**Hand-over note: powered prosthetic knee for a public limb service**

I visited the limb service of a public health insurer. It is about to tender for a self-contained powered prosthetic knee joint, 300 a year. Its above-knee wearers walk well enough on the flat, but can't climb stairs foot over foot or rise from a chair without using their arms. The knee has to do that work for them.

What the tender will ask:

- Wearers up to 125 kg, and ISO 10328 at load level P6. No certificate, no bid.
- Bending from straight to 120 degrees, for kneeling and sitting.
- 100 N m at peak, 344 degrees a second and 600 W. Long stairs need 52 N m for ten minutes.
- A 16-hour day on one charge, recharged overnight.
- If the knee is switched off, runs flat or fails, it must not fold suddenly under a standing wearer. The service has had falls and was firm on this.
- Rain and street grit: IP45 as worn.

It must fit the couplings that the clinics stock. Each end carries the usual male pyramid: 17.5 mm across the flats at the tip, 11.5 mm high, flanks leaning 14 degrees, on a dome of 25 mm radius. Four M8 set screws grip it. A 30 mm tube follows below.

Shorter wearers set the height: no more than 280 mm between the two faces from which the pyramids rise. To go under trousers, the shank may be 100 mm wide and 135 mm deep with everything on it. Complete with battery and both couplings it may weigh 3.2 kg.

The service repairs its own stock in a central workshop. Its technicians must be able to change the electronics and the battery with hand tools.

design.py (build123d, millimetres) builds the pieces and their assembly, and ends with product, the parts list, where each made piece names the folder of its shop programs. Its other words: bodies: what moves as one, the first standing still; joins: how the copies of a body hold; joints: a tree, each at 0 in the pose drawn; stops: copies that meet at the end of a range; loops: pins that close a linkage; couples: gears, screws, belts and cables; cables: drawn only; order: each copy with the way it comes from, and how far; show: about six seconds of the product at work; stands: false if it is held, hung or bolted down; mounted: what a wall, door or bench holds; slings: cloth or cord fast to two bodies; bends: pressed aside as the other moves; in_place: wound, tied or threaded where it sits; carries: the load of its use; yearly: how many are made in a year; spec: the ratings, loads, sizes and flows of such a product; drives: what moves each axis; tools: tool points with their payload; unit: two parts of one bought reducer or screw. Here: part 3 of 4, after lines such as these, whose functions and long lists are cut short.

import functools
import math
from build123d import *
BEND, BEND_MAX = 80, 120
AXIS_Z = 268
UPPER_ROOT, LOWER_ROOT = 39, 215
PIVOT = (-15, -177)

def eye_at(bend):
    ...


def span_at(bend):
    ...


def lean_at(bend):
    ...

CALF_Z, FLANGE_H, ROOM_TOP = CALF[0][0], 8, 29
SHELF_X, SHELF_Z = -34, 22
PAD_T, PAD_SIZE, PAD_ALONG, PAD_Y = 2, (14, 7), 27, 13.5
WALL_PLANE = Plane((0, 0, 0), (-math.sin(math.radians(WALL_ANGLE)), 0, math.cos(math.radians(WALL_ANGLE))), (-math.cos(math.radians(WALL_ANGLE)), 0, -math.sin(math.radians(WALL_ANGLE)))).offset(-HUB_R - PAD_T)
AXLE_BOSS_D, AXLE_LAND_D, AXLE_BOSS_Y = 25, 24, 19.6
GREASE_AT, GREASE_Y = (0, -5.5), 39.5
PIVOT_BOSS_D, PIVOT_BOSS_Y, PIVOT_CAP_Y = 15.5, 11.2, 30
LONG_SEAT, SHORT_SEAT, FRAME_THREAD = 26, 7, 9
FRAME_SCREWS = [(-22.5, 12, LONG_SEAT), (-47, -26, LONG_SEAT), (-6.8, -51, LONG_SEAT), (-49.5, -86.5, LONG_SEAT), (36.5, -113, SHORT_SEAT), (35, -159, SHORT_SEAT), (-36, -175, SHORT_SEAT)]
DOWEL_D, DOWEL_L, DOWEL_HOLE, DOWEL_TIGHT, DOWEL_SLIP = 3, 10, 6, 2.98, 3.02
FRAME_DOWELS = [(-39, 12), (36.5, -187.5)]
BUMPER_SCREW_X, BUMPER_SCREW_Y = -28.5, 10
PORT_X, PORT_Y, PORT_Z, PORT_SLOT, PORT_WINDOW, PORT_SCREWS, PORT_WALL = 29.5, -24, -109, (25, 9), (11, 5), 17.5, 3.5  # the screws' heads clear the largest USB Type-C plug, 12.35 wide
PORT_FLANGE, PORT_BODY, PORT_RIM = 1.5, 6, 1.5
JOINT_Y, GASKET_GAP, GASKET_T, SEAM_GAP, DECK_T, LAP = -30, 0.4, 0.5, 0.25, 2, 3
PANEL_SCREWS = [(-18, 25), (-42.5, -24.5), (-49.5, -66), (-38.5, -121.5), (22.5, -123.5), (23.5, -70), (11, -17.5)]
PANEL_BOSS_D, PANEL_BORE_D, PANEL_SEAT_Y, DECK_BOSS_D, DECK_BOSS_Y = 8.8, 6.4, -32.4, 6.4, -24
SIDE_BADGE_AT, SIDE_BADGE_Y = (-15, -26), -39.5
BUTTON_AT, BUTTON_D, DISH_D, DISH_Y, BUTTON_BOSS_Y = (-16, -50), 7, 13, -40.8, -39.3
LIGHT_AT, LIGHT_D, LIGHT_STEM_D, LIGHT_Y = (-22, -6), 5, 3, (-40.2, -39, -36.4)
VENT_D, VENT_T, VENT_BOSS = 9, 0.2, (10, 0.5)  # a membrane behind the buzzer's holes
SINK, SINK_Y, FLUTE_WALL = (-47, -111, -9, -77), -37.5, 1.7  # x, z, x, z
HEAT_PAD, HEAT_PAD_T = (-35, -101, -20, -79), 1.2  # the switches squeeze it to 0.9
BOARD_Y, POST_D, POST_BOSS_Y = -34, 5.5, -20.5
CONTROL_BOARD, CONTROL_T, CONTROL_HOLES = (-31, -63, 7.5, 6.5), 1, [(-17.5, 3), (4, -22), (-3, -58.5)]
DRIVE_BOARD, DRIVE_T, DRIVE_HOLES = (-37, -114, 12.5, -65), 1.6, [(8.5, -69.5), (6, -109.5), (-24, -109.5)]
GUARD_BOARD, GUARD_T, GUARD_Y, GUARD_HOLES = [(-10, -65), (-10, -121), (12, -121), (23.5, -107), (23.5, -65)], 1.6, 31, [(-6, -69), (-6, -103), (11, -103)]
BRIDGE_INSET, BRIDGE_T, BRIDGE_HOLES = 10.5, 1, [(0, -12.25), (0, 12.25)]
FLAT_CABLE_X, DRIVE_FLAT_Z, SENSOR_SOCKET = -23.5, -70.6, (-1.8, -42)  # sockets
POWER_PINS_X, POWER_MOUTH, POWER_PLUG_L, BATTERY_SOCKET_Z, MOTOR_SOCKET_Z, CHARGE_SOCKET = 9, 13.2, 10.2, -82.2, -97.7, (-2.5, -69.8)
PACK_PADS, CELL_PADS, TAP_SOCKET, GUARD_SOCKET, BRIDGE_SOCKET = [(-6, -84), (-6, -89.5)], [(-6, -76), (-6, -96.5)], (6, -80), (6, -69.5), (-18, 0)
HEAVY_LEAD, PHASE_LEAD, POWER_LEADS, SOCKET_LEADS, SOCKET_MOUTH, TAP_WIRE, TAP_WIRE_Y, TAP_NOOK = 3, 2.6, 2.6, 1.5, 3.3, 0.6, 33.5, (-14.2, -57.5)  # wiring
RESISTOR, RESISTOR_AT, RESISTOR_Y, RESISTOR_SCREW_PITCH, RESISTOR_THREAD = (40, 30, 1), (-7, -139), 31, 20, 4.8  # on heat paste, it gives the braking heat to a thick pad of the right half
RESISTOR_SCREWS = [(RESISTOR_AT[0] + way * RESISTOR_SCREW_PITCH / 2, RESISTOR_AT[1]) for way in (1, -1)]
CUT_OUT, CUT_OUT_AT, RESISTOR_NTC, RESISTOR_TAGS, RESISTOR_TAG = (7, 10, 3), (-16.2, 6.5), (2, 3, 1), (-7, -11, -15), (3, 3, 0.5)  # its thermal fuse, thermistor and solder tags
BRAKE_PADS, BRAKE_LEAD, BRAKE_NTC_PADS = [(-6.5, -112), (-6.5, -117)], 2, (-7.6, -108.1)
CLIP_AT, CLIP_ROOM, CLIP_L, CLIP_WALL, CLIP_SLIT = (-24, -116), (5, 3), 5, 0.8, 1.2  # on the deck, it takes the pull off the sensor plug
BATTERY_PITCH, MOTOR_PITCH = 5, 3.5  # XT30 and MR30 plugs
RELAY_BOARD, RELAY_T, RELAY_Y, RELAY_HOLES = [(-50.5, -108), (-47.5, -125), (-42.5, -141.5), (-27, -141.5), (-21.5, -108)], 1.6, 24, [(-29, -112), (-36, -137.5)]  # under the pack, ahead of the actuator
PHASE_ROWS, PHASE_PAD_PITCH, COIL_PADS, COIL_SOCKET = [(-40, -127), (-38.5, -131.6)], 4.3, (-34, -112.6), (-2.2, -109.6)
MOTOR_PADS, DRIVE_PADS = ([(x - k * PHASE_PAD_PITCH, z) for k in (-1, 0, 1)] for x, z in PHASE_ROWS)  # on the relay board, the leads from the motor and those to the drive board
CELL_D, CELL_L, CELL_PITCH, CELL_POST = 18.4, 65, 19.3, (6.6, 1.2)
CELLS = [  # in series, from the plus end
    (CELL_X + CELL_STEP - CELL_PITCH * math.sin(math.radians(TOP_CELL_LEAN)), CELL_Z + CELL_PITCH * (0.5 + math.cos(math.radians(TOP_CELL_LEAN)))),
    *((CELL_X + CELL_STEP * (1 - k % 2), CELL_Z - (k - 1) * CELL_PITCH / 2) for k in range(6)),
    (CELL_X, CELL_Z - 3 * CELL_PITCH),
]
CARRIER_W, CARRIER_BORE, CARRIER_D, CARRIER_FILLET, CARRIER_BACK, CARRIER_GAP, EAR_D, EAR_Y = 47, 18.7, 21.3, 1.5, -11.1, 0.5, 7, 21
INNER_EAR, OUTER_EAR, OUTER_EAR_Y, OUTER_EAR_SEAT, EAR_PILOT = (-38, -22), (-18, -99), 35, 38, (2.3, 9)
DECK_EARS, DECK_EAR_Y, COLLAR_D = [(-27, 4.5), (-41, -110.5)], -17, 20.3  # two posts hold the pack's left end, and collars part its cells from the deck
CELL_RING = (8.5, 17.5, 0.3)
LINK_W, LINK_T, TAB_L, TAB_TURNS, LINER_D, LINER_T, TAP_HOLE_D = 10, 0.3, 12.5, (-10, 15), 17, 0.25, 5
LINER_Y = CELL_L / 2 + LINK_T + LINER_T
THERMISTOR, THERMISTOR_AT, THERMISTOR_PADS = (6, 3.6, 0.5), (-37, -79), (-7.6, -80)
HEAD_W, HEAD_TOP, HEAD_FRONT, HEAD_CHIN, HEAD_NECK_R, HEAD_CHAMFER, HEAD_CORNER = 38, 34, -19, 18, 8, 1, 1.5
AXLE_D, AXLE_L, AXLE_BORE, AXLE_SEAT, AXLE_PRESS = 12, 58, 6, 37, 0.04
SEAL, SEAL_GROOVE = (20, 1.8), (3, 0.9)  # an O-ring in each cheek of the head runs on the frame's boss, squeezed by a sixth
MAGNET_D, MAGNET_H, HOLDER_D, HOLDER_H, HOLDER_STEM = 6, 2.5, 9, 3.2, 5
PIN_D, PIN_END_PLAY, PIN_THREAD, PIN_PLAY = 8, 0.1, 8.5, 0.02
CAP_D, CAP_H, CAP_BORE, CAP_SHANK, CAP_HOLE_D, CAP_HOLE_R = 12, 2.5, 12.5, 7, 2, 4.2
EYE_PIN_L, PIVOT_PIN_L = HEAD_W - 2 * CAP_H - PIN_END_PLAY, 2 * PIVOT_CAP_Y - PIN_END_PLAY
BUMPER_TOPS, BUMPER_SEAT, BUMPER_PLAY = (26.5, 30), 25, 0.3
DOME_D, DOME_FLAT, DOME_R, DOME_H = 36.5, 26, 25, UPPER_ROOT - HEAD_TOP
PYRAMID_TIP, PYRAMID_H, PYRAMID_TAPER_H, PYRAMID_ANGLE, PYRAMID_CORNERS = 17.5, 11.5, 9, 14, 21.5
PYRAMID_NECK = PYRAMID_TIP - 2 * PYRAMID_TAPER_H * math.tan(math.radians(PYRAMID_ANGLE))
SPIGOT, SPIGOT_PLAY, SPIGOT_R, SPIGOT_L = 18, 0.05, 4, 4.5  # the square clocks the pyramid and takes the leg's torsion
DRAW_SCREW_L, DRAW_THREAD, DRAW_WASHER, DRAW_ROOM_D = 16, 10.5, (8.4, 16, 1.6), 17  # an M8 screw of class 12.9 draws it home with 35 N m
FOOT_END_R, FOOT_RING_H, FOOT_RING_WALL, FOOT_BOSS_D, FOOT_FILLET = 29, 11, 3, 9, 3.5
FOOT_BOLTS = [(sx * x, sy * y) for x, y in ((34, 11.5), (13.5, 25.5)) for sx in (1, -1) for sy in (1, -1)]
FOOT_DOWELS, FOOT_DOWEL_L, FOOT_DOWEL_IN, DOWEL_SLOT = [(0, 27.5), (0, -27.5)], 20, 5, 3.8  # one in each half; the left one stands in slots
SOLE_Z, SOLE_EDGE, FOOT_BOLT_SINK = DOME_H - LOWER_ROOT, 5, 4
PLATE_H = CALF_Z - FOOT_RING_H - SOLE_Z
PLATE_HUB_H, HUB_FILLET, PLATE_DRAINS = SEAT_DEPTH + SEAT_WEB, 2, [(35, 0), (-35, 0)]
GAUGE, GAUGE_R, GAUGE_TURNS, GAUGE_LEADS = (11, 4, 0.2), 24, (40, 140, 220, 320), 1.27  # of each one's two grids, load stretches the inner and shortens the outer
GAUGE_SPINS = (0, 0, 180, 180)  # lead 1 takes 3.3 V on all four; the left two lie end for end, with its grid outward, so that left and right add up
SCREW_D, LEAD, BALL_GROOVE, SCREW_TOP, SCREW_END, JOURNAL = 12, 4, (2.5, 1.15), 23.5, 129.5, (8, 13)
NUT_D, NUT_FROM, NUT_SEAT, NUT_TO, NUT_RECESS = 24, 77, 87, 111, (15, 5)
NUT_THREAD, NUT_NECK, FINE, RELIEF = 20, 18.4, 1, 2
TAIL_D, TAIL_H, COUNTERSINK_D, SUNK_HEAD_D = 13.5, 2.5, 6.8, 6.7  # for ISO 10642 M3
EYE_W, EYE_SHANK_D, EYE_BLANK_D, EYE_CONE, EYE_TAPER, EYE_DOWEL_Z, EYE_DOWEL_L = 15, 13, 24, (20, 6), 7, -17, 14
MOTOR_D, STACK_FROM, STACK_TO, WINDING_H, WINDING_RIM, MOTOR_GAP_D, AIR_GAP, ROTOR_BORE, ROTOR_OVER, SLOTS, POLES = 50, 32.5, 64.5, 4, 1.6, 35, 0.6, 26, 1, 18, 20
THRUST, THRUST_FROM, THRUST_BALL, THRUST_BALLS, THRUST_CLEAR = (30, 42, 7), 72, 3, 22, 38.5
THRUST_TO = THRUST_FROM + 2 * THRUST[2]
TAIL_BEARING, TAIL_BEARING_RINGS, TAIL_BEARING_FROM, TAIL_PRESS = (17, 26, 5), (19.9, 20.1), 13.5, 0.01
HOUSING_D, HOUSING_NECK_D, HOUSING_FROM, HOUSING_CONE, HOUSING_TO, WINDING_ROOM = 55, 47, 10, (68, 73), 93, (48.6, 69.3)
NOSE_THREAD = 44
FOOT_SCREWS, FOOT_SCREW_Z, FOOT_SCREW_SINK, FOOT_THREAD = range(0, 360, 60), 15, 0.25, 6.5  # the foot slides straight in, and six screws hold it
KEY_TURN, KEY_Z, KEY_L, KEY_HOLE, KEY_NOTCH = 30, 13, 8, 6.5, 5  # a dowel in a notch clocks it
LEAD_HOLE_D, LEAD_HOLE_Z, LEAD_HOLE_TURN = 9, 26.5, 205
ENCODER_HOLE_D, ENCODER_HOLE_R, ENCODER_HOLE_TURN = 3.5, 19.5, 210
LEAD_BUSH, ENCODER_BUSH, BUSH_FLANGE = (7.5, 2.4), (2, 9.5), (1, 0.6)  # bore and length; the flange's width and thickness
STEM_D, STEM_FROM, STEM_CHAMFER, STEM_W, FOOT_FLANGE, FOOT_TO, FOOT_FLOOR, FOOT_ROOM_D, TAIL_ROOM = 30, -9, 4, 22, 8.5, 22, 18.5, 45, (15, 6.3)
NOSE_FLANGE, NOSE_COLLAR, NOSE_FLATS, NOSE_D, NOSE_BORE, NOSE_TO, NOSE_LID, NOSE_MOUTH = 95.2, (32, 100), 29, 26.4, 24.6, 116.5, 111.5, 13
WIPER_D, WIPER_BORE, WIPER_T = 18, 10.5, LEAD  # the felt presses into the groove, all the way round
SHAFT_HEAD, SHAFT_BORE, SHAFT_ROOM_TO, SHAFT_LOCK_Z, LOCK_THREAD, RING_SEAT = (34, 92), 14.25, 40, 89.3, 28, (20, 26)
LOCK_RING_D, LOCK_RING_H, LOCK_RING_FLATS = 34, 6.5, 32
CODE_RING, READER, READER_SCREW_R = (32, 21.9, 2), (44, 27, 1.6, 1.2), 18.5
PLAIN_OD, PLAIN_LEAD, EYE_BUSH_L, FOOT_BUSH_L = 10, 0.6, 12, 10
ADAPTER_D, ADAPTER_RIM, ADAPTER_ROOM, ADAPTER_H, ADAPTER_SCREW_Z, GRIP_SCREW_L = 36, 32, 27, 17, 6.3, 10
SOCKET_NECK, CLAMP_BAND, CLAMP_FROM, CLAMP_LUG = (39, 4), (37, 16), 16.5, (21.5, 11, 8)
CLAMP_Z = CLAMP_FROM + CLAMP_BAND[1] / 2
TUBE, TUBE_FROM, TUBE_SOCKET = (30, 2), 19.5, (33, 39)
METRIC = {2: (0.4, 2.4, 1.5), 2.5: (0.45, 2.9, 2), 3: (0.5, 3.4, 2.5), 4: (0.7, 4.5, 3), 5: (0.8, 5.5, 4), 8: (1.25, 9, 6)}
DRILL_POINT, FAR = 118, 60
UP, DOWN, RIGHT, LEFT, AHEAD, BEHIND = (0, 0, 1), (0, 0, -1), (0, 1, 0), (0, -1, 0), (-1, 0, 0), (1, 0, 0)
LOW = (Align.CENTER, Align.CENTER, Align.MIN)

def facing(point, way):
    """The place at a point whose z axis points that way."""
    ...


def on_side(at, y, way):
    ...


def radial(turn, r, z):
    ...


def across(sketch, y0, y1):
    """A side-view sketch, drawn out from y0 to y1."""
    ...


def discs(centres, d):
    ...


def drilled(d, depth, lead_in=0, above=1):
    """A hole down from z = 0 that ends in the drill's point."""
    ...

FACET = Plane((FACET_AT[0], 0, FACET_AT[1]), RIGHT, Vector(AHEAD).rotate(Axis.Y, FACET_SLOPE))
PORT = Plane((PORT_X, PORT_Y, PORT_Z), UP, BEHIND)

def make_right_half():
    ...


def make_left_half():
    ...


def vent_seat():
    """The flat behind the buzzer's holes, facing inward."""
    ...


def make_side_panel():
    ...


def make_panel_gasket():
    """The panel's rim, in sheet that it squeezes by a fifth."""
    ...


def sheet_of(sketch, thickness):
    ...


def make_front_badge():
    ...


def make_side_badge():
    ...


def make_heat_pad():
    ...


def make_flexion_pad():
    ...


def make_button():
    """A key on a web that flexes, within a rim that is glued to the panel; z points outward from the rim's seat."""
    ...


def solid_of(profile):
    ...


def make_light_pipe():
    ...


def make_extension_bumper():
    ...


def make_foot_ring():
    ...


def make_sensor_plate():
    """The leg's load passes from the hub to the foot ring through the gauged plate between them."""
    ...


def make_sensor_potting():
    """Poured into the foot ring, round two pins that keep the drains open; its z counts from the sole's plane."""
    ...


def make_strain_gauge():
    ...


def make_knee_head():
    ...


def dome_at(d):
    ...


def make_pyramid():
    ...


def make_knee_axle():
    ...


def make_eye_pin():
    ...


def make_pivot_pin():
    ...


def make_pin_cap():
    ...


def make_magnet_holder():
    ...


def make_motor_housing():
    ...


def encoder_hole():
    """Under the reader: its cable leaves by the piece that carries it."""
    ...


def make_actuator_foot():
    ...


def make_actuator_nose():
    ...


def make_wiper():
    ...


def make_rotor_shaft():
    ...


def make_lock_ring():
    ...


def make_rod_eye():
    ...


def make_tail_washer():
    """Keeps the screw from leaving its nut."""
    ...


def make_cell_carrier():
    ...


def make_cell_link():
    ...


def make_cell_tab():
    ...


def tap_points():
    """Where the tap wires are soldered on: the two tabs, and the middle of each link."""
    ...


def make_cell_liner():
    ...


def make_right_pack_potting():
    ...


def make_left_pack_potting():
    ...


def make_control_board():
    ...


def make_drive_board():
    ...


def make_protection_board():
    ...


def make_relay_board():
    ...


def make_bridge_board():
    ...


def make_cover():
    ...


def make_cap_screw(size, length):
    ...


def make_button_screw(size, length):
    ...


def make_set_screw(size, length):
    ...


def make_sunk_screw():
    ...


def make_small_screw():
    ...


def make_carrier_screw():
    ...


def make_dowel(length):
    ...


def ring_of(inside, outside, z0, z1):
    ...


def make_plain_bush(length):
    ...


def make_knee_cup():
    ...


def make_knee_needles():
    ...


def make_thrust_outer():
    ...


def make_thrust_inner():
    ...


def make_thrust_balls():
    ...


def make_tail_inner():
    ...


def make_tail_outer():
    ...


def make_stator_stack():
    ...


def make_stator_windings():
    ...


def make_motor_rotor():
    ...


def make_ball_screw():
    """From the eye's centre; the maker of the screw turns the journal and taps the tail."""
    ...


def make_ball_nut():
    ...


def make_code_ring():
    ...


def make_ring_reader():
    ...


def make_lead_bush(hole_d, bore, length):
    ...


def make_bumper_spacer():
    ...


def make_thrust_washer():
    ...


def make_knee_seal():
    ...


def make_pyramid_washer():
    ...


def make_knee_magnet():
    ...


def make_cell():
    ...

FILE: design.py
def make_cell_ring():
    return ring_of(*CELL_RING[:2], 0, CELL_RING[2])


def make_brake_resistor():
    """A printed track on an insulated steel plate, with a thermal fuse in series and a thermistor."""
    _, height, t = RESISTOR
    with BuildPart() as resistor:
        Box(*RESISTOR, align=LOW)
        with Locations((*CUT_OUT_AT, t)):
            Box(*CUT_OUT, align=LOW)
        with Locations(*[(x, (height - RESISTOR_TAG[1]) / 2, t) for x in RESISTOR_TAGS[:2]]):
            Box(*RESISTOR_TAG, align=LOW)
        with Locations((RESISTOR_TAGS[2], (height - RESISTOR_NTC[1]) / 2, t)):
            Box(*RESISTOR_NTC, align=LOW)
        with GridLocations(RESISTOR_SCREW_PITCH, 0, 2, 1):
            Hole(METRIC[2.5][1] / 2, FAR)
    return resistor.part


def make_cell_thermistor():
    with BuildPart() as thermistor:
        Box(*THERMISTOR, align=LOW)
    return thermistor.part


def make_vent_membrane():
    return sheet_of(discs([(0, 0)], VENT_D), VENT_T)


def make_cable_clip():
    """It stands on z = 0, and the cables run along y."""
    width, height = CLIP_ROOM
    with BuildPart() as clip:
        with BuildSketch(Plane.XZ):
            with Locations((0, height / 2 + CLIP_WALL)):
                RectangleRounded(width + 2 * CLIP_WALL, height + 2 * CLIP_WALL, 1 + CLIP_WALL)
                RectangleRounded(width, height, 1, mode=Mode.SUBTRACT)
                Rectangle(CLIP_SLIT, height, align=(Align.CENTER, Align.MIN), mode=Mode.SUBTRACT)
            Rectangle(width + 2 * CLIP_WALL, CLIP_WALL, align=(Align.CENTER, Align.MIN))
        extrude(amount=CLIP_L / 2, both=True)
    return clip.part


def make_charge_socket():
    """USB Type-C receptacle: its mouth is 8.34 x 2.56."""
    with BuildPart() as socket:
        with BuildSketch():
            SlotOverall(PORT_SLOT[0] - 2, PORT_SLOT[1] - 1)
        extrude(amount=PORT_FLANGE)
        with BuildSketch():
            SlotOverall(PORT_WINDOW[0] - 0.6, PORT_WINDOW[1] - 0.6)
        extrude(amount=-PORT_BODY)
        with BuildSketch(Plane.XY.offset(PORT_FLANGE)):
            SlotOverall(8.34, 2.56)
            Rectangle(6.7, 0.7, mode=Mode.SUBTRACT)
        extrude(amount=-6.2, mode=Mode.SUBTRACT)
        with Locations((PORT_SCREWS / 2, 0), (-PORT_SCREWS / 2, 0)):
            Hole(METRIC[2][1] / 2, FAR)
    return socket.part


def grip_place(k):
    """The outer end of an adapter's set screw, whose tip bears square on a flank of the pyramid."""
    tip = Vector(PYRAMID_NECK / 2 + ADAPTER_SCREW_Z * math.tan(math.radians(PYRAMID_ANGLE)), 0, DOME_H + ADAPTER_SCREW_Z)
    way = Vector(BEHIND).rotate(Axis.Y, PYRAMID_ANGLE)
    return Rot(0, 0, 90 * k) * facing(tip + way * GRIP_SCREW_L, way)


def receiver(top):
    """The female half of the pyramid coupling; top is its profile above the set screws."""
    room = DOME_H + PYRAMID_H + 1
    with BuildPart() as adapter:
        with BuildSketch(Plane.XZ):
            with BuildLine():
                rim, seat = (ADAPTER_RIM / 2, dome_at(ADAPTER_RIM)), (ADAPTER_ROOM / 2, dome_at(ADAPTER_ROOM))
                Polyline(rim, (ADAPTER_D / 2 - 0.5, rim[1]), (ADAPTER_D / 2, rim[1] + 0.5), *[(d / 2, z) for d, z in top], (0, room), (seat[0], room), seat)
                RadiusArc(seat, rim, DOME_R)
            make_face()
        revolve(axis=Axis.Z)
        add([grip_place(k) * drilled(8, GRIP_SCREW_L - 2, above=3) for k in range(4)], mode=Mode.SUBTRACT)
    return adapter.part


def make_socket_adapter():
    d, h = SOCKET_NECK
    return receiver([(ADAPTER_D, ADAPTER_H), (d, ADAPTER_H + 1), (d, ADAPTER_H + h), (d - 2, ADAPTER_H + h + 1), (0, ADAPTER_H + h + 1)])


def make_tube_adapter():
    return receiver([(ADAPTER_D, CLAMP_FROM), (TUBE_SOCKET[0], CLAMP_FROM), (TUBE_SOCKET[0], TUBE_SOCKET[1]), (TUBE[0], TUBE_SOCKET[1]), (TUBE[0], TUBE_FROM), (0, TUBE_FROM)])


def make_clamp_band():
    (d, h), (x, lug, half) = CLAMP_BAND, CLAMP_LUG
    with BuildPart() as band:
        add(solid_of([(d - 1, CLAMP_FROM), (d, CLAMP_FROM + 0.5), (d, CLAMP_FROM + h - 0.5), (d - 1, CLAMP_FROM + h)]))
        with BuildSketch() as ear:
            with Locations((x - lug / 2, CLAMP_Z)):
                SlotCenterToCenter(lug, lug)
        add(across(ear.sketch, -half, half))
        Hole(TUBE_SOCKET[0] / 2, FAR)
        Box(FAR, 1.5, 2 * FAR, align=(Align.MIN, Align.CENTER, Align.CENTER), mode=Mode.SUBTRACT)
        add([across(discs([(x, CLAMP_Z)], 5), 0, -FAR), across(discs([(x, CLAMP_Z)], METRIC[5][1]), 0, FAR), across(discs([(x, CLAMP_Z)], 9), half - 3, FAR)], mode=Mode.SUBTRACT)
    return band.part


def make_pylon_tube():
    return ring_of(TUBE[0] - 2 * TUBE[1], TUBE[0], TUBE_FROM, AXIS_Z + SOLE_Z)


# ---------------------------------------------------------------- Where things stand

SHANK = Pos(0, 0, AXIS_Z)
THIGH = SHANK * Rot(0, BEND, 0)
STRUT = SHANK * Pos(PIVOT[0], 0, PIVOT[1]) * Rot(0, lean_at(BEND), 0)
ROD = STRUT * Pos(0, 0, span_at(BEND))
SOLE = SHANK * Pos(0, 0, SOLE_Z)
UPPER, LOWER = THIGH * Pos(0, 0, HEAD_TOP), SOLE * Rot(180, 0, 0)


def flat_at(y):
    """For flat pieces drawn in side view: their underside lies at y, and they rise to the left."""
    return SHANK * Plane.XZ.offset(-y).location


def cell_place(k):
    """The minus end of cell k: on the left and on the right in turn."""
    return SHANK * (on_side(CELLS[k], CELL_L / 2, LEFT) if k % 2 else on_side(CELLS[k], -CELL_L / 2, RIGHT))


def foot_screw_place(turn):
    return STRUT * radial(turn, HOUSING_D / 2 - FOOT_SCREW_SINK, FOOT_SCREW_Z)


def link_place(k):
    """Joins cell k to the next: on the left and on the right in turn."""
    (x0, z0), (x1, z1) = CELLS[k], CELLS[k + 1]
    return flat_at(CELL_L / 2 + LINK_T if k % 2 else -CELL_L / 2) * Pos(x0, z0) * Rot(0, 0, math.degrees(math.atan2(z1 - z0, x1 - x0)))


def tab_places():
    return [flat_at(CELL_L / 2 + LINK_T) * Pos(at) * Rot(0, 0, turn) for at, turn in zip((CELLS[0], CELLS[-1]), TAB_TURNS)]


if __name__ == "__main__":
    foot_bush, knee_cup, knee_needles, spacer = make_plain_bush(FOOT_BUSH_L), make_knee_cup(), make_knee_needles(), make_bumper_spacer()
    thrust_outer, thrust_inner, thrust_balls = make_thrust_outer(), make_thrust_inner(), make_thrust_balls()
    pyramid, pin_cap, cell, cell_link, cell_tab, liner, gauge, pad = make_pyramid(), make_pin_cap(), make_cell(), make_cell_link(), make_cell_tab(), make_cell_liner(), make_strain_gauge(), make_flexion_pad()
    long_screw, short_screw, foot_bolt, small_screw = make_cap_screw(4, 35), make_cap_screw(4, 16), make_cap_screw(4, 20), make_small_screw()
    panel_screw, board_screw, sunk_screw, grip_screw = make_button_screw(3, 8), make_button_screw(2.5, 6), make_sunk_screw(), make_set_screw(8, GRIP_SCREW_L)
    pyramid_screw, pyramid_washer, knee_seal, cell_ring, carrier_screw = make_cap_screw(8, DRAW_SCREW_L), make_pyramid_washer(), make_knee_seal(), make_cell_ring(), make_carrier_screw()
    frame_dowel, foot_dowel, washer, resistor_screw = make_dowel(DOWEL_L), make_dowel(FOOT_DOWEL_L), make_thrust_washer(), make_button_screw(2.5, 5)
    knee_places = [SHANK * on_side((0, 0), side * (AXLE_BOSS_Y + 0.2), (0, side, 0)) for side in (1, -1)]
    thrust_places = [STRUT * Pos(0, 0, THRUST_FROM + THRUST[2]) * Rot(turn, 0, 0) for turn in (0, 180)]
    assembly = Compound(children=[
        SHANK * make_right_half(),  # Right frame half-1
        SHANK * make_left_half(),  # Left frame half-1
        SHANK * make_side_panel(),  # Side panel-1
        flat_at(JOINT_Y) * make_panel_gasket(),  # Panel gasket-1
        SHANK * make_cover(),  # Cover-1
        SHANK * FACET.location * make_front_badge(),  # Front badge-1
        flat_at(SIDE_BADGE_Y) * Pos(SIDE_BADGE_AT) * make_side_badge(),  # Side badge-1
        flat_at(BUTTON_BOSS_Y) * Pos(BUTTON_AT) * make_button(),  # Button-1
        flat_at(LIGHT_Y[1]) * Pos(LIGHT_AT) * make_light_pipe(),  # Light pipe-1
        flat_at(SINK_Y + HEAT_PAD_T) * make_heat_pad(),  # Heat pad-1
        SHANK * vent_seat() * make_vent_membrane(),  # Vent membrane-1
        SHANK * make_extension_bumper(),  # Extension bumper-1
        *[SHANK * Pos(BUMPER_SCREW_X, side * BUMPER_SCREW_Y, SHELF_Z) * spacer for side in (1, -1)],  # Bumper spacer
        *[SHANK * WALL_PLANE.location * Pos(PAD_ALONG, side * PAD_Y) * pad for side in (1, -1)],  # Flexion pad
        *[SHANK * on_side(at, at[2], RIGHT) * long_screw for at in FRAME_SCREWS if at[2] == LONG_SEAT],  # Long frame screw
        *[SHANK * on_side(at, at[2], RIGHT) * short_screw for at in FRAME_SCREWS if at[2] == SHORT_SEAT],  # Short frame screw
        *[SHANK * on_side(at, DOWEL_HOLE, LEFT) * frame_dowel for at in FRAME_DOWELS],  # Frame dowel
        *[SHANK * on_side(at, PANEL_SEAT_Y, LEFT) * panel_screw for at in PANEL_SCREWS],  # Button screw
        *[SHANK * Pos(BUMPER_SCREW_X, side * BUMPER_SCREW_Y, BUMPER_SEAT) * panel_screw for side in (1, -1)],  # Button screw
        SHANK * on_side(INNER_EAR, EAR_Y, LEFT) * panel_screw,  # Button screw-10
        SHANK * on_side(OUTER_EAR, OUTER_EAR_SEAT, RIGHT) * carrier_screw,  # Carrier screw-1
        *[SHANK * on_side(at, JOINT_Y, LEFT) * carrier_screw for at in DECK_EARS],  # Carrier screw
        SHANK * on_side(GREASE_AT, GREASE_Y, RIGHT) * make_set_screw(3, 3),  # Grease plug-1
        *[place * knee_cup for place in knee_places],  # Knee bearing cup
        *[place * knee_needles for place in knee_places],  # Knee bearing needles
        SHANK * on_side(PIVOT, 0, RIGHT) * make_pivot_pin(),  # Pivot pin-1
        *[SHANK * on_side(PIVOT, side * PIVOT_CAP_Y, (0, side, 0)) * Rot(0, 0, 90) * pin_cap for side in (1, -1)],  # Pin cap
        SHANK * Pos(0, 0, CALF_Z - FOOT_RING_H) * make_foot_ring(),  # Foot ring-1
        SOLE * make_sensor_plate(),  # Sensor plate-1
        *[SOLE * Rot(0, 0, turn) * Pos(GAUGE_R, 0, PLATE_H) * Rot(0, 0, spin) * gauge for turn, spin in zip(GAUGE_TURNS, GAUGE_SPINS)],  # Strain gauge
        *[SOLE * facing((x, y, FOOT_BOLT_SINK), DOWN) * foot_bolt for x, y in FOOT_BOLTS],  # Foot bolt
        *[SHANK * Pos(x, y, CALF_Z + FOOT_DOWEL_IN - FOOT_DOWEL_L) * foot_dowel for x, y in FOOT_DOWELS],  # Foot dowel
        *[place * pyramid for place in (LOWER, UPPER)],  # Pyramid
        *[place * facing((0, 0, -PLATE_HUB_H), DOWN) * pyramid_washer for place in (LOWER, UPPER)],  # Pyramid washer
        *[place * facing((0, 0, -PLATE_HUB_H - DRAW_WASHER[2]), DOWN) * pyramid_screw for place in (LOWER, UPPER)],  # Pyramid screw
        THIGH * make_knee_head(),  # Knee head-1
        THIGH * on_side((0, 0), 0, RIGHT) * make_knee_axle(),  # Knee axle-1
        *[THIGH * on_side((0, 0), side * HEAD_W / 2, (0, side, 0)) * washer for side in (1, -1)],  # Thrust washer
        *[THIGH * on_side((0, 0), side * (HEAD_W / 2 - SEAL_GROOVE[1] + AXLE_BOSS_Y) / 2, (0, side, 0)) * knee_seal for side in (1, -1)],  # Knee seal
        THIGH * on_side((0, 0), -AXLE_L / 2, LEFT) * make_magnet_holder(),  # Magnet holder-1
        THIGH * on_side((0, 0), MAGNET_H - HOLDER_H - AXLE_L / 2, LEFT) * make_knee_magnet(),  # Knee magnet-1
        THIGH * on_side(eye_at(0), 0, RIGHT) * make_eye_pin(),  # Eye pin-1
        *[THIGH * on_side(eye_at(0), side * (HEAD_W / 2 - CAP_H), (0, side, 0)) * Rot(0, 0, 90) * pin_cap for side in (1, -1)],  # Pin cap
        STRUT * make_motor_housing(),  # Motor housing-1
        STRUT * make_actuator_foot(),  # Actuator foot-1
        STRUT * make_actuator_nose(),  # Actuator nose-1
        STRUT * Pos(0, 0, NOSE_TO - WIPER_T) * make_wiper(),  # Wiper-1
        *[foot_screw_place(turn) * sunk_screw for turn in FOOT_SCREWS],  # Housing screw
        STRUT * radial(KEY_TURN, HOUSING_D / 2 - FOOT_SCREW_SINK - KEY_L, KEY_Z) * make_dowel(KEY_L),  # Housing dowel-1
        STRUT * radial(LEAD_HOLE_TURN, HOUSING_D / 2, LEAD_HOLE_Z) * make_lead_bush(LEAD_HOLE_D, *LEAD_BUSH),  # Grommet-1
        STRUT * encoder_hole() * facing((0, 0, FOOT_FLANGE - FOOT_FLOOR), DOWN) * make_lead_bush(ENCODER_HOLE_D, *ENCODER_BUSH),  # Encoder sleeve-1
        STRUT * make_stator_stack(),  # Motor stator-1
        STRUT * make_stator_windings(),  # Motor windings-1
        STRUT * make_motor_rotor(),  # Motor rotor-1
        STRUT * make_rotor_shaft(),  # Rotor shaft-1
        STRUT * Pos(0, 0, THRUST_FROM - LOCK_RING_H) * make_lock_ring(),  # Lock ring-1
        *[place * thrust_outer for place in thrust_places],  # Thrust bearing outer ring
        *[place * thrust_inner for place in thrust_places],  # Thrust bearing inner ring
        *[place * thrust_balls for place in thrust_places],  # Thrust bearing balls
        STRUT * Pos(0, 0, TAIL_BEARING_FROM) * make_tail_outer(),  # Tail bearing outer ring-1
        STRUT * Pos(0, 0, TAIL_BEARING_FROM) * make_tail_inner(),  # Tail bearing inner ring-1
        STRUT * make_code_ring(),  # Motor encoder ring-1
        STRUT * Pos(0, 0, FOOT_FLOOR) * make_ring_reader(),  # Motor encoder reader-1
        *[STRUT * Pos(0, side * READER_SCREW_R, FOOT_FLOOR + READER[2]) * small_screw for side in (1, -1)],  # Small screw
        STRUT * make_ball_nut(),  # Ball nut-1
        STRUT * radial(0, NUT_D / 2 + 5, SHAFT_LOCK_Z) * make_set_screw(3, 5),  # Nut set screw-1
        ROD * make_ball_screw(),  # Ball screw-1
        ROD * make_rod_eye(),  # Rod eye-1
        ROD * on_side((0, EYE_DOWEL_Z), -EYE_DOWEL_L / 2, RIGHT) * make_dowel(EYE_DOWEL_L),  # Eye dowel-1
        ROD * facing((0, 0, -SCREW_END), DOWN) * make_tail_washer(),  # Tail washer-1
        ROD * facing((0, 0, -SCREW_END - TAIL_H), DOWN) * sunk_screw,  # Tail screw-1
        ROD * on_side((0, 0), -EYE_BUSH_L / 2, RIGHT) * Rot(0, 0, 90) * make_plain_bush(EYE_BUSH_L),  # Eye bush-1
        *[STRUT * on_side((0, 0), side * (STEM_W / 2 - PLAIN_LEAD), (0, -side, 0)) * Rot(0, 0, 90) * foot_bush for side in (1, -1)],  # Foot bush
        SHANK * make_cell_carrier(),  # Cell carrier-1
        *[cell_place(k) * cell for k in range(len(CELLS))],  # Cell
        *[cell_place(k) * Pos(0, 0, CELL_L - CELL_POST[1]) * cell_ring for k in range(len(CELLS))],  # Cell ring
        *[link_place(k) * cell_link for k in range(len(CELLS) - 1)],  # Cell link
        *[place * cell_tab for place in tab_places()],  # Cell tab
        *[flat_at(y) * liner for y in (LINER_Y, LINER_T - LINER_Y)],  # Cell liner
        SHANK * on_side(THERMISTOR_AT, LINER_Y, RIGHT) * make_cell_thermistor(),  # Cell thermistor-1
        SHANK * make_right_pack_potting(),  # Right pack potting-1
        SHANK * make_left_pack_potting(),  # Left pack potting-1
        SHANK * on_side(CLIP_AT, JOINT_Y + DECK_T, RIGHT) * make_cable_clip(),  # Cable clip-1
        flat_at(BOARD_Y) * make_control_board(),  # Control board-1
        flat_at(BOARD_Y) * make_drive_board(),  # Drive board-1
        flat_at(GUARD_Y) * make_protection_board(),  # Protection board-1
        flat_at(RELAY_Y) * make_relay_board(),  # Relay board-1
        flat_at(RESISTOR_Y) * Pos(RESISTOR_AT) * make_brake_resistor(),  # Brake resistor-1
        *[flat_at(RESISTOR_Y - RESISTOR[2]) * Pos(at) * resistor_screw for at in RESISTOR_SCREWS],  # Resistor screw
        SOLE * Pos(0, 0, PLATE_HUB_H) * make_bridge_board(),  # Bridge board-1
        SOLE * make_sensor_potting(),  # Sensor potting-1
        *[flat_at(y - t) * Pos(at) * board_screw for y, t, holes in ((BOARD_Y, CONTROL_T, CONTROL_HOLES), (BOARD_Y, DRIVE_T, DRIVE_HOLES), (GUARD_Y, GUARD_T, GUARD_HOLES), (RELAY_Y, RELAY_T, RELAY_HOLES)) for at in holes],  # Board screw
        *[SOLE * Pos(x, y, PLATE_HUB_H + BRIDGE_T) * small_screw for x, y in BRIDGE_HOLES],  # Small screw
        SHANK * PORT.location * make_charge_socket(),  # Charge socket-1
        *[SHANK * PORT.location * Pos(way * PORT_SCREWS / 2, 0, PORT_FLANGE) * small_screw for way in (1, -1)],  # Small screw
        UPPER * make_socket_adapter(),  # Socket adapter-1
        LOWER * make_tube_adapter(),  # Tube adapter-1
        LOWER * make_clamp_band(),  # Tube adapter clamp-1
        LOWER * on_side((CLAMP_LUG[0], CLAMP_Z), CLAMP_LUG[2] - 3, RIGHT) * make_cap_screw(5, 12),  # Clamp screw-1
        LOWER * make_pylon_tube(),  # Pylon tube-1
        *[place * grip_place(k) * grip_screw for place in (LOWER, UPPER) for k in range(4)],  # Adapter set screw
    ])


# ---------------------------------------------------------------- The product


def at_of(place, *point):
    return list((place * Pos(*(point or (0, 0, 0)))).position)


def way_of(place, way):
    return list(Vector(at_of(place, *way)) - place.position)

def copies(name, *numbers):
    return [f"{name}-{n}" for n in numbers]


def made(folder, material, finish, **more):
    return {"folder": folder, "material": material, "finish": finish, **more}


def bought(name, material, finish, grams, **more):
    return {"bought": name, "material": material, "finish": finish, "grams": grams, **more}


def thread(male, d, pitch, start, end, place=Location()):
    return {"male": male, "d": d, "pitch": pitch, "from": at_of(place, 0, 0, start), "to": at_of(place, 0, 0, end)}


def put(names, way=None, travel=0):
    names = [names] if isinstance(names, str) else names
    return {"put": names, "from": list(way), "travel": travel} if way else {"put": names}


def knee_bearing(n):
    return [f"Knee bearing {part}-{n}" for part in ("cup", "needles")]


def thrust_bearing(n):
    return [f"Thrust bearing {part}-{n}" for part in ("outer ring", "balls", "inner ring")]


def cable(d, colour, first, last, *points, moving=0):
    """Leaves along first and arrives along last; so many of its points move with the actuator."""
    points = [Vector(p) for p in points]
    chords = [b - a for a, b in zip(points, points[1:])]
    ways = [Vector(first), *(a.normalized() * b.length + b.normalized() * a.length for a, b in zip(chords, chords[1:])), Vector(last)]
    return {"d": d, "finish": f"{colour} rubber", "through": [["actuator" if k < moving else "shank", at_of(SHANK, *p), list(way.normalized())] for k, (p, way) in enumerate(zip(points, ways))]}


def by_hole(r, aside, height):
    """A point of the actuator, in line with the hole for its leads."""
    return at_of(SHANK.inverse() * STRUT * Rot(0, 0, LEAD_HOLE_TURN), r, aside, height)


def by_encoder(height):
    """A point in the hole for the encoder's cable."""
    return at_of(SHANK.inverse() * STRUT * encoder_hole(), 0, 0, height - FOOT_FLOOR)


def tap_wire(k):
    """From the pack's k-th node over the liner to the tap socket; those from the left cross in a nook between two cells."""
    (x, z), y, (nook_x, nook_z), lane, side = tap_points()[k], TAP_WIRE_Y, TAP_NOOK, k - len(CELLS) / 2, -1 if k % 2 else 1
    nook_z -= lane * 0.3
    crossing = [((nook_x - 3, -y, nook_z), BEHIND), ((nook_x, 3 - y, nook_z), RIGHT), ((nook_x, y - 3, nook_z), RIGHT), ((nook_x, y, nook_z - 3), DOWN)] if k % 2 else []
    way = [*crossing, ((GUARD_BOARD[0][0], y, TAP_SOCKET[1] + lane * 0.3), BEHIND), ((TAP_SOCKET[0] - SOCKET_MOUTH, GUARD_Y + SOCKET_LEADS, TAP_SOCKET[1] + lane), BEHIND)]
    heading = Vector(way[0][0][0] - 8 - x, 0, way[0][0][2] - z).normalized()
    through = [((x, side * (CELL_L / 2 + LINK_T + TAP_WIRE / 2), z), heading), (Vector(x, side * y, z) + heading * TAP_HOLE_D * 0.6, heading), *way]
    return {"d": TAP_WIRE, "finish": "white rubber", "through": [["shank", at_of(SHANK, *p), list(heading)] for p, heading in through]}


def gauge_lead(turn, side):
    x, y, _ = Vector(GAUGE_R, side * GAUGE_LEADS).rotate(Axis.Z, turn)
    return cable(0.3, "red", UP, UP, (x, y, SOLE_Z + PLATE_H + GAUGE[2]), (x, y, SOLE_Z + PLATE_HUB_H))


def power_plug(z):
    """The straight way from a plug's tail to its socket's mouth."""
    return [(POWER_PINS_X - POWER_MOUTH - behind, BOARD_Y + POWER_LEADS, z) for behind in (POWER_PLUG_L, 0)]


def sensor_socket(aside):
    return SENSOR_SOCKET[0] + aside, BOARD_Y + SOCKET_LEADS, SENSOR_SOCKET[1] - SOCKET_MOUTH


def on_pad(at, top, d=HEAVY_LEAD):
    return at[0], GUARD_Y - GUARD_T - d / 2 if top else GUARD_Y + d / 2, at[1]


def relay_pad(at):
    return at[0], RELAY_Y - RELAY_T, at[1]


def resistor_tag(k):
    return RESISTOR_AT[0] + RESISTOR_TAGS[k], RESISTOR_Y - RESISTOR[2] - RESISTOR_TAG[2], RESISTOR_AT[1] + RESISTOR[1] / 2


MOTOR = "frameless torque motor 50 x 32, bore 26, 0.96 N m, 2.7 N m peak, 29 V 600 W, with thermistor"
BALL_SCREW = "ball screw and nut 12 x 4, thread 106 long, 8.8 kN, nut with M20x1 nose and profiled wipers"
ANGULAR = "thin section bearing 30 x 42 x 7, angular (71806), 7 kN axial"
ENCODER = "off-axis magnetic encoder ring and reader 32, bore 20, absolute 17 bit, 3.3 V"
HK1210, BUSH_STRIP = "drawn cup needle bearing HK1210, 12 x 16 x 10", "mild steel strip with sintered bronze and PTFE lining"
POTTING = "two-part polyurethane potting resin, flame retardant"
TUBE_ADAPTER = "prosthetic tube clamp adapter 30, pyramid receiver, 125 kg"
CASTING, HARD_ALU, PIN_STEEL = "aluminium A356", "aluminium 7075-T6", "stainless steel 420"  # the foundry treats the castings to T6
OUT, IN, STRUT_SIDE = way_of(STRUT, UP), way_of(STRUT, DOWN), way_of(STRUT, BEHIND)
OUT_OF_HOLE, TAB_Y = Vector(by_hole(1, 0, 0)) - Vector(by_hole(0, 0, 0)), CELL_L / 2 + LINK_T + HEAVY_LEAD / 2
SEALED = [("Right frame half-1", "Left frame half-1"), ("Foot ring-1", "Right frame half-1"), ("Foot ring-1", "Left frame half-1"), ("Sensor plate-1", "Foot ring-1")]
GRIP_THREADS = [thread(False, 8, 1.25, 0, -5, grip_place(k)) for k in range(4)]

product = {
    "name": "Powered prosthetic knee",
    "yearly": 300,
    "pieces": {
        "Right frame half": made("right_half", CASTING, "black paint"),
        "Left frame half": made("left_half", CASTING, "black paint"),
        "Side panel": made("side_panel", CASTING, "black paint"),
        "Panel gasket": made("panel_gasket", "silicone", "dark grey rubber"),
        "Cover": made("cover", "silicone", "#1f1e1d plastic"),
        "Front badge": made("front_badge", "acrylic", "dark grey plastic"),
        "Side badge": made("side_badge", "acrylic", "dark grey plastic"),
        "Button": made("button", "silicone", "translucent #8a2a1e plastic"),  # translucent: two lights behind it show the state through the cover's hole
        "Light pipe": made("light_pipe", "acrylic", "clear"),
        "Heat pad": made("heat_pad", "silicone", "#8fa6c0 plastic"),  # soft, ceramic-filled gap pad
        "Extension bumper": made("extension_bumper", "TPU", "black rubber"),
        "Flexion pad": made("flexion_pad", "rubber", "black rubber"),  # polyurethane sheet, 90 Shore A
        "Foot ring": made("foot_ring", "aluminium 6061-T6", "aluminium"),
        "Sensor plate": made("sensor_plate", HARD_ALU, "aluminium"),
        "Pyramid": made("pyramid", "stainless steel 420", "stainless steel", threads=[thread(False, 8, 1.25, -SPIGOT_L, DRAW_THREAD - SPIGOT_L)]),  # hardened, and tempered tough to 32 HRC
        "Knee head": made("knee_head", HARD_ALU, "aluminium"),
        "Knee axle": made("knee_axle", "case-hardening steel 16MnCr5", "ground steel"),
        "Eye pin": made("eye_pin", PIN_STEEL, "ground steel", threads=[thread(False, 4, 0.7, way * EYE_PIN_L / 2, way * (EYE_PIN_L / 2 - PIN_THREAD)) for way in (1, -1)]),
        "Pivot pin": made("pivot_pin", PIN_STEEL, "ground steel", threads=[thread(False, 4, 0.7, way * PIVOT_PIN_L / 2, way * (PIVOT_PIN_L / 2 - PIN_THREAD)) for way in (1, -1)]),
        "Pin cap": made("pin_cap", "stainless steel 303", "stainless steel", threads=[thread(True, 4, 0.7, -1.5, -CAP_SHANK)]),
        "Magnet holder": made("magnet_holder", "aluminium 6061-T6", "aluminium"),
        "Motor housing": made("motor_housing", HARD_ALU, "aluminium", threads=[thread(False, NOSE_THREAD, FINE, HOUSING_TO, THRUST_TO + RELIEF)]),
        "Actuator foot": made("actuator_foot", HARD_ALU, "aluminium"),
        "Actuator nose": made("actuator_nose", HARD_ALU, "aluminium", threads=[thread(True, NOSE_THREAD, FINE, THRUST_TO, NOSE_FLANGE)]),
        "Wiper": made("wiper", "felt", "light grey felt"),
        "Rotor shaft": made("rotor_shaft", HARD_ALU, "aluminium", threads=[thread(True, LOCK_THREAD, FINE, STACK_TO + ROTOR_OVER, THRUST_FROM - RELIEF), thread(False, NUT_THREAD, FINE, NUT_SEAT, NUT_FROM - 1.5)]),
        "Lock ring": made("lock_ring", "stainless steel 303", "stainless steel", threads=[thread(False, LOCK_THREAD, FINE, 0, LOCK_RING_H)]),
        "Rod eye": made("rod_eye", "alloy steel 42CrMo4", "nickel"),  # from quenched and tempered bar
        "Tail washer": made("tail_washer", "stainless steel 303", "stainless steel"),
        "Cell carrier": made("cell_carrier", "PA12", "white plastic"),
        "Cell link": made("cell_link", "steel DC01", "nickel"),  # links and tabs are cut from strip that comes plated
        "Cell tab": made("cell_tab", "steel DC01", "nickel"),
        "Cell liner": made("cell_liner", "PET", "#3f6f5a plastic"),
        "Control board": made("control_board", "FR4", "green plastic"),
        "Drive board": made("drive_board", "FR4", "green plastic"),
        "Protection board": made("protection_board", "FR4", "green plastic"),
        "Relay board": made("relay_board", "FR4", "green plastic"),
        "Bridge board": made("bridge_board", "FR4", "green plastic"),
        "Motor stator": bought(MOTOR, "laminated silicon steel, copper in its slots", "steel", 200),
        "Motor windings": bought(MOTOR, "copper, potted", "copper", 30),
        "Motor rotor": bought(MOTOR, "steel ring with neodymium magnets", "nickel", 93),
        "Ball screw": bought(BALL_SCREW, "bearing steel", "bright steel", 81.5, threads=[thread(False, 3, 0.5, -SCREW_END, 7 - SCREW_END)]),
        "Ball nut": bought(BALL_SCREW, "bearing steel", "grey steel", 68, threads=[thread(True, NUT_THREAD, FINE, NUT_SEAT - RELIEF, NUT_FROM)]),
        "Thrust bearing outer ring": bought(ANGULAR, "bearing steel", "ground steel", 12),
        "Thrust bearing inner ring": bought(ANGULAR, "bearing steel", "ground steel", 10.2),
        "Thrust bearing balls": bought(ANGULAR, "steel balls in a brass cage", "brass", 2.8),
        "Tail bearing outer ring": {"bought": "BEARING 6803"},
        "Tail bearing inner ring": {"bought": "BEARING 6803"},
        "Knee bearing cup": bought(HK1210, "case-hardened sheet steel", "bright steel", 2.53),
        "Knee bearing needles": bought(HK1210, "bearing steel 100Cr6 needles in a steel cage", "bright steel", 2.07),
        "Eye bush": bought("wrapped composite bush 8 x 10 x 12", BUSH_STRIP, "tin-plated steel", 2.54),
        "Foot bush": bought("wrapped composite bush 8 x 10 x 10", BUSH_STRIP, "tin-plated steel", 2.12),
        "Grommet": bought("flanged rubber grommet for a 9 hole, bore 7.5", "rubber NBR", "black rubber", 0.1),
        "Encoder sleeve": bought("flanged rubber cable sleeve for a 3.5 hole, bore 2, 9.5 long", "rubber NBR", "black rubber", 0.09),
        "Thrust washer": bought("PTFE thrust washer 12 x 20 x 0.5", "PTFE", "white plastic", 0.2),
        "Motor encoder ring": bought(ENCODER, "stainless steel with a magnetic track", "dark grey steel", 9),
        "Motor encoder reader": bought(ENCODER, "glass-epoxy board", "green plastic", 4),
        "Knee magnet": {"bought": "MAGNET 6x2.5"},  # magnetised across its diameter
        "Knee seal": {"bought": "ORING 20x1.8"},
        "Strain gauge": bought("encapsulated half-bridge foil strain gauge, 2 x 1000 ohm, 11 x 4, with three leads", "constantan on polyimide", "#c8802a plastic", 0.03),
        "Brake resistor": bought("thick-film braking resistor on steel 40 x 30, 2.2 ohm, 750 W for 1 s, 160 W on a heat sink, with thermal fuse 133 C 20 A, NTC thermistor 10 k and leads", "stainless steel with a glass-ceramic film", "#2c4f8a paint", 11),
        "Cell ring": bought("self-adhesive insulating ring for 18650 cells, 8.5 x 17.5 x 0.3", "fish paper", "#3f6f5a plastic", 0.06),
        "Cell": bought("lithium-ion cell 18650, 3.6 V 3 Ah, 30 A", "steel", "#b5527d paint", 46),
        "Cell thermistor": bought("film NTC thermistor 10 k, 6 x 3.6 x 0.5, with leads", "ceramic in polyimide film", "#c8802a plastic", 0.05),
        "Right pack potting": bought(POTTING, "polyurethane", "dark grey plastic", 4.4),
        "Left pack potting": bought(POTTING, "polyurethane", "dark grey plastic", 4),
        "Sensor potting": bought("two-part silicone potting gel for load cells", "silicone", "clear", 22),
        "Vent membrane": bought("self-adhesive acoustic vent membrane 9, IP67", "expanded PTFE", "white plastic", 0.01),
        "Cable clip": bought("self-adhesive cable clip, opening 5 x 3", "nylon", "white plastic", 0.1),
        "Bumper spacer": bought("round spacer M3 x 3, bore 3.2, outside 4.5, brass", "brass", "brass", 0.2),
        "Charge socket": bought("sealed USB-C panel socket with leads, 48 V 5 A", "stainless steel and plastic", "black plastic", 3),
        "Socket adapter": bought("prosthetic socket adapter, pyramid receiver, 125 kg", "titanium", "stainless steel", 62, threads=GRIP_THREADS),
        "Tube adapter": bought(TUBE_ADAPTER, "titanium", "stainless steel", 52, threads=GRIP_THREADS),
        "Tube adapter clamp": bought(TUBE_ADAPTER, "aluminium", "#1478dc paint", 11, threads=[thread(False, 5, 0.8, 0.75, CLAMP_LUG[2], on_side((CLAMP_LUG[0], CLAMP_Z), 0, LEFT))]),
        "Pylon tube": bought("prosthetic pylon tube 30 x 2, cut to length", "aluminium", "aluminium", 18),
        "Long frame screw": {"bought": "ISO4762 M4x35"},
        "Short frame screw": {"bought": "ISO4762 M4x16"},
        "Foot bolt": {"bought": "ISO4762 M4x20"},
        "Clamp screw": {"bought": "ISO4762 M5x12"},
        "Button screw": {"bought": "ISO7380 M3x8"},
        "Board screw": {"bought": "ISO7380 M2.5x6"},
        "Small screw": {"bought": "ISO7045 M2x5"},
        "Tail screw": {"bought": "ISO10642 M3x8"},
        "Carrier screw": {"bought": "TAPPING 2.9x9.5"},
        "Pyramid screw": {"bought": "ISO4762 M8x16"},
        "Pyramid washer": {"bought": "ISO7089 M8"},  # 300 HV
        "Housing screw": {"bought": "ISO10642 M3x8"},
        "Resistor screw": {"bought": "ISO7380 M2.5x5"},
        "Grease plug": {"bought": "ISO4026 M3x3"},
        "Nut set screw": {"bought": "ISO4026 M3x5"},
        "Adapter set screw": {"bought": "ISO4026 M8x10"},
        "Frame dowel": {"bought": "ISO2338 3x10"},
        "Foot dowel": {"bought": "ISO2338 3x20"},
        "Housing dowel": {"bought": "ISO2338 3x8"},
        "Eye dowel": bought("hardened dowel pin 3 m6 x 14, steel, ISO 8734", "hardened steel", "ground steel", 0.77),
    },
    "bodies": {
        "shank": ["Right frame half-1", "Left frame half-1"],
        "thigh": [
            "Knee head-1", "Pyramid-2", "Pyramid washer-2", "Pyramid screw-2", "Knee axle-1", *copies("Thrust washer", 1, 2), *copies("Knee seal", 1, 2), "Magnet holder-1", "Knee magnet-1", "Eye pin-1", *copies("Pin cap", 3, 4),
            "Socket adapter-1", *copies("Adapter set screw", 5, 6, 7, 8),
        ],
        "actuator": [
            "Motor housing-1", "Actuator foot-1", "Actuator nose-1", "Wiper-1", "Grommet-1", "Encoder sleeve-1", "Motor stator-1", "Motor windings-1", *thrust_bearing(1)[:2], *thrust_bearing(2)[:2],
            "Tail bearing outer ring-1", "Motor encoder reader-1", *copies("Small screw", 1, 2), *copies("Foot bush", 1, 2), *copies("Housing screw", *range(1, 7)), "Housing dowel-1",
        ],
        "rotor": ["Rotor shaft-1", "Motor rotor-1", "Lock ring-1", *copies("Thrust bearing inner ring", 1, 2), "Tail bearing inner ring-1", "Motor encoder ring-1", "Ball nut-1", "Nut set screw-1"],
        "rod": ["Ball screw-1", "Rod eye-1", "Eye dowel-1", "Tail washer-1", "Tail screw-1", "Eye bush-1"],
    },
    # Every thread but the carrier screws' goes in with thread locker, which also seals it; the ball nut has a set screw besides, and the pyramids' spigots have retaining compound.
    "joins": [
        ["Knee axle-1", "Knee head-1", "press"],
        ["Magnet holder-1", "Knee axle-1", "glue"],
        ["Knee magnet-1", "Magnet holder-1", "glue"],
        ["Knee bearing cup-1", "Right frame half-1", "press"],
        ["Knee bearing cup-2", "Left frame half-1", "press"],
        ["Eye bush-1", "Rod eye-1", "press"],
        *[[bush, "Actuator foot-1", "press"] for bush in copies("Foot bush", 1, 2)],
        ["Eye dowel-1", "Rod eye-1", "press"],
        *[[dowel, "Right frame half-1", "press"] for dowel in copies("Frame dowel", 1, 2)],
        ["Foot dowel-1", "Right frame half-1", "press"],
        ["Foot dowel-2", "Left frame half-1", "press"],
        ["Housing dowel-1", "Actuator foot-1", "press"],
        ["Motor stator-1", "Motor housing-1", "glue"],
        ["Motor rotor-1", "Rotor shaft-1", "glue"],
        ["Motor encoder ring-1", "Rotor shaft-1", "glue"],
        ["Tail bearing inner ring-1", "Rotor shaft-1", "press"],
        ["Wiper-1", "Actuator nose-1", "glue"],
        ["Grommet-1", "Motor housing-1", "glue"],
        ["Encoder sleeve-1", "Actuator foot-1", "glue"],
        *[[gauge, "Sensor plate-1", "glue"] for gauge in copies("Strain gauge", 1, 2, 3, 4)],
        ["Flexion pad-1", "Right frame half-1", "glue"],
        ["Flexion pad-2", "Left frame half-1", "glue"],
        ["Front badge-1", "Right frame half-1", "glue"],
        *[[part, "Side panel-1", "glue"] for part in ("Side badge-1", "Button-1", "Light pipe-1", "Heat pad-1", "Vent membrane-1")],
        *[[f"Cell-{n}", "Cell carrier-1", "glue"] for n in range(1, 9)],
        *[[f"Cell ring-{n}", f"Cell-{n}", "glue"] for n in range(1, 9)],
        *[[f"Cell link-{n}", f"Cell-{n + step}", "weld"] for n in range(1, 8) for step in (0, 1)],  # spot welds
        ["Cell tab-1", "Cell-1", "weld"],
        ["Cell tab-2", "Cell-8", "weld"],
        ["Cell liner-1", "Cell link-4", "glue"],
        ["Cell liner-2", "Cell link-3", "glue"],
        ["Cell thermistor-1", "Cell liner-1", "glue"],
        ["Right pack potting-1", "Cell liner-1", "glue"],  # potting bonds to what it is poured round
        ["Left pack potting-1", "Cell liner-2", "glue"],
        ["Sensor potting-1", "Sensor plate-1", "glue"],
        ["Cable clip-1", "Left frame half-1", "glue"],
        *[[*pair, "glue"] for pair in SEALED],  # a liquid gasket that parts again; the screws carry the load
        ["Pylon tube-1", "Tube adapter-1", "clamp"],
    ],
    "joints": [
        {"name": "knee", "type": "hinge", "on": "shank", "moves": "thigh", "at": at_of(SHANK), "axis": RIGHT, "range": [-BEND, BEND_MAX - BEND]},
        {"name": "swing", "type": "hinge", "on": "shank", "moves": "actuator", "at": at_of(STRUT), "axis": RIGHT, "range": [lean_at(BEND_MAX) - lean_at(BEND), max(map(lean_at, range(BEND_MAX))) - lean_at(BEND)]},
        {"name": "stroke", "type": "slide", "on": "actuator", "moves": "rod", "at": at_of(STRUT, 0, 0, NUT_TO), "axis": OUT, "range": [span_at(BEND_MAX) - span_at(BEND), span_at(0) - span_at(BEND)]},
        {"name": "rotor", "type": "hinge", "on": "actuator", "moves": "rotor", "at": at_of(STRUT, 0, 0, THRUST_FROM), "axis": OUT},
    ],
    "loops": [{"between": ["rod", "thigh"], "at": at_of(ROD), "axis": RIGHT}],
    "couples": [{"follows": "rotor", "drive": "stroke", "ratio": -360 / LEAD, "between": ["Ball nut-1", "Ball screw-1"], "unit": True}],
    "stops": [
        {"joint": "knee", "at": -BEND, "between": ["Knee head-1", "Extension bumper-1"]},
        {"joint": "knee", "at": BEND_MAX - BEND, "between": ["Knee head-1", "Flexion pad-1"]},
    ],
    # The motor's rated 0.96 N m through 61 to 1 at 90 per cent are 52 N m. The closed calf sheds about 10 W of its heat, twice what walking makes; 52 N m make 25 W, and after some 10 minutes the thermistor warns.
    # The controller's 30 A give 2.25 N m, and it limits the knee to 100 N m, which it has from 22 to 94 degrees.
    # The figures hold at the longest lever: the ratio falls to 35 (71 N m) with the knee straight and to 24 (48 N m) fully bent
    "drives": [{"joint": "knee", "by": ["Motor stator-1", "Motor rotor-1"], "rated": 52, "peak": 100, "speed": 344, "brake": False}],
    "tools": [{"on": "Pyramid-2", "at": at_of(THIGH, 0, 0, UPPER_ROOT), "payload_kg": 125}],
    "slings": [["Cover-1", "shank", "thigh"]],  # rubber bellows, held on calf and head by a bead and a lip: they fold and unfold, and stop nothing
    "bends": [["Cover-1", "Rod eye-1"], ["Cover-1", "Ball screw-1"]],  # the bellows give way behind the knee
    # Rails
    #   Pack: 8 cells in series, 28.8 V (33.6 V full), 3 Ah, 24 A peak; through the protection board's 40 A fuse and cut-off switches, two in parallel to share the heat, to the drive board's XT30 plug (30 A).
    #   Charge: 33.6 V, 2.1 A from the knee's own charger at the USB-C socket, through a 3 A fuse and a 5 A diode on the drive board, into the pack. It also wakes the protection board.
    #     That charger is dead until it finds the drive board's 100 k on the CC line, so a phone gets nothing from it; a usual USB-C charger stays off.
    #   12 V, 0.6 A, a converter on the drive board: the three gate drivers, the buzzer and the two relay coils, which hold on 26 mA; a three-core cable reaches them.
    #   3.3 V, 0.6 A, a converter on the drive board: by the flat cable to the control board, and on by its sensor socket.
    #   The button starts both converters and the controller holds them on. Switched off, the knee draws 0.4 mA.
    # Users
    #   Motor, 30 A for seconds: three half bridges of 60 V, 100 A switches on the drive board; three 1.5 mm2 silicone leads from an MR30 plug to the relay board, and three from there, potted in the grommet.
    #     Its winding has 0.2 ohm from lead to lead.
    #   Phase short, the stance resistance without power: the break contacts of two 25 A relays, soldered to the motor's leads on the relay board. They are open only while the bridge is switching.
    #     Switched off, flat, cut off, unplugged or with a dead controller, the knee yields under the wearer: 100 N m bend it at 40 deg/s at the longest lever, but at 127 deg/s near straight, which is too fast.
    #     Three more switches on the drive board close first, 10 ms after the bridge stops and from a charge of their own, so that the contacts never arc.
    #   Brake resistor, 16 A and 566 W in bursts, against 482 W that the knee gives back at most: the protection board's chopper, when a full or cold pack won't take it; two 1 mm2 leads.
    #     Over 85 C its thermistor has the pack cut off, and at 133 C its thermal fuse opens.
    #   Motor encoder: SPI of the control board; the encoder cable, potted in its sleeve in the actuator's foot.
    #   Winding thermistor: an analogue input of the control board; its own lead, through the grommet.
    #   Strain gauges: two full bridges on the bridge board's converter; SPI by the bridge cable.
    #   Cell voltages and heat: nine tap wires and a thermistor, read by the protection board, which reports by an optocoupler and its cable.
    #   Knee encoder, inertial sensor, radio, button and light sit on the control board, the buzzer on the drive board.
    #     With the cover on, the button glows and blinks in the cover's hole, a groove leads the buzzer's sound there, and the motor vibrates.
    #   This knee has no mechanical brake, fan or stop button. The motor damps and locks it, and the buzzer warns before the pack is flat.
    "cables": [
        cable(HEAVY_LEAD, "red", (0.25, 0, -1), (1, 0, -0.6), (-18, TAB_Y, -12), (-15.5, 36, -35), (-15, 36.5, -63), on_pad(CELL_PADS[0], False)),
        cable(HEAVY_LEAD, "black", (1, 0, 0.2), (1, 0, -0.3), (-28, TAB_Y, -93.5), (-16, 33, -93.5), on_pad(CELL_PADS[1], False)),
        cable(HEAVY_LEAD, "red", (-1, -0.3, 0), BEHIND, on_pad(PACK_PADS[0], True), (-20, 20, -84), (-26, 5, -84), (-27.5, -6.5, -84.5), (-22, -28, -80.5), *power_plug(BATTERY_SOCKET_Z + BATTERY_PITCH / 2)),
        cable(HEAVY_LEAD, "black", (-1, -0.3, 0), BEHIND, on_pad(PACK_PADS[1], True), (-19.5, 20, -88.5), (-27.5, 6, -87), (-30, -7, -86.5), (-24.5, -26.5, -86), *power_plug(BATTERY_SOCKET_Z - BATTERY_PITCH / 2)),
        *[
            cable(PHASE_LEAD, colour, OUT_OF_HOLE, RIGHT, *(by_hole(r, 2 * k, LEAD_HOLE_Z + 1.8 - 2 * abs(k)) for r in (21, 28)), *loop, relay_pad(MOTOR_PADS[k + 1]), moving=2)
            for k, colour, loop in (
                (-1, "yellow", [(-47.5, -8, -134.5), (-44.5, 3.5, -126), (-40.5, 11, -126.5)]),
                (0, "blue", [(-48, -10, -130.5), (-49, -3.5, -126.5), (-44, 11.5, -127)]),
                (1, "green", [(-47, -17.5, -128.5), (-49.5, -7, -121), (-47.5, 11.5, -126.5)]),
            )
        ],
        *[
            cable(PHASE_LEAD, colour, LEFT, BEHIND, relay_pad(DRIVE_PADS[k + 1]), *way, *power_plug(MOTOR_SOCKET_Z - k * MOTOR_PITCH))
            for k, colour, way in (
                (-1, "yellow", [(-36, -1, -122.5), (-35.5, -4.5, -120), (-33, -13.5, -112.5)]),
                (0, "blue", [(-38.5, 2.5, -126.5), (-37, -7, -121), (-33.5, -17.5, -112.5)]),
                (1, "green", [(-35.5, -7, -127.5), (-33.5, -11, -122), (-32.5, -13, -118.5)]),
            )
        ],
        cable(1.4, "grey", LEFT, BEHIND, relay_pad(COIL_PADS), (-35, 6.5, -113), (-35, -1.5, -113), (-24.5, -30, -104.5), (-18.5, -32, -106), (COIL_SOCKET[0] - SOCKET_MOUTH, BOARD_Y + SOCKET_LEADS, COIL_SOCKET[1])),  # relay coils
        cable(BRAKE_LEAD, "red", AHEAD, DOWN, on_pad(BRAKE_PADS[0], False, BRAKE_LEAD), (-15, 31, -115), resistor_tag(1)),
        cable(BRAKE_LEAD, "black", AHEAD, DOWN, on_pad(BRAKE_PADS[1], False, BRAKE_LEAD), (-12, 31.7, -119), resistor_tag(0)),
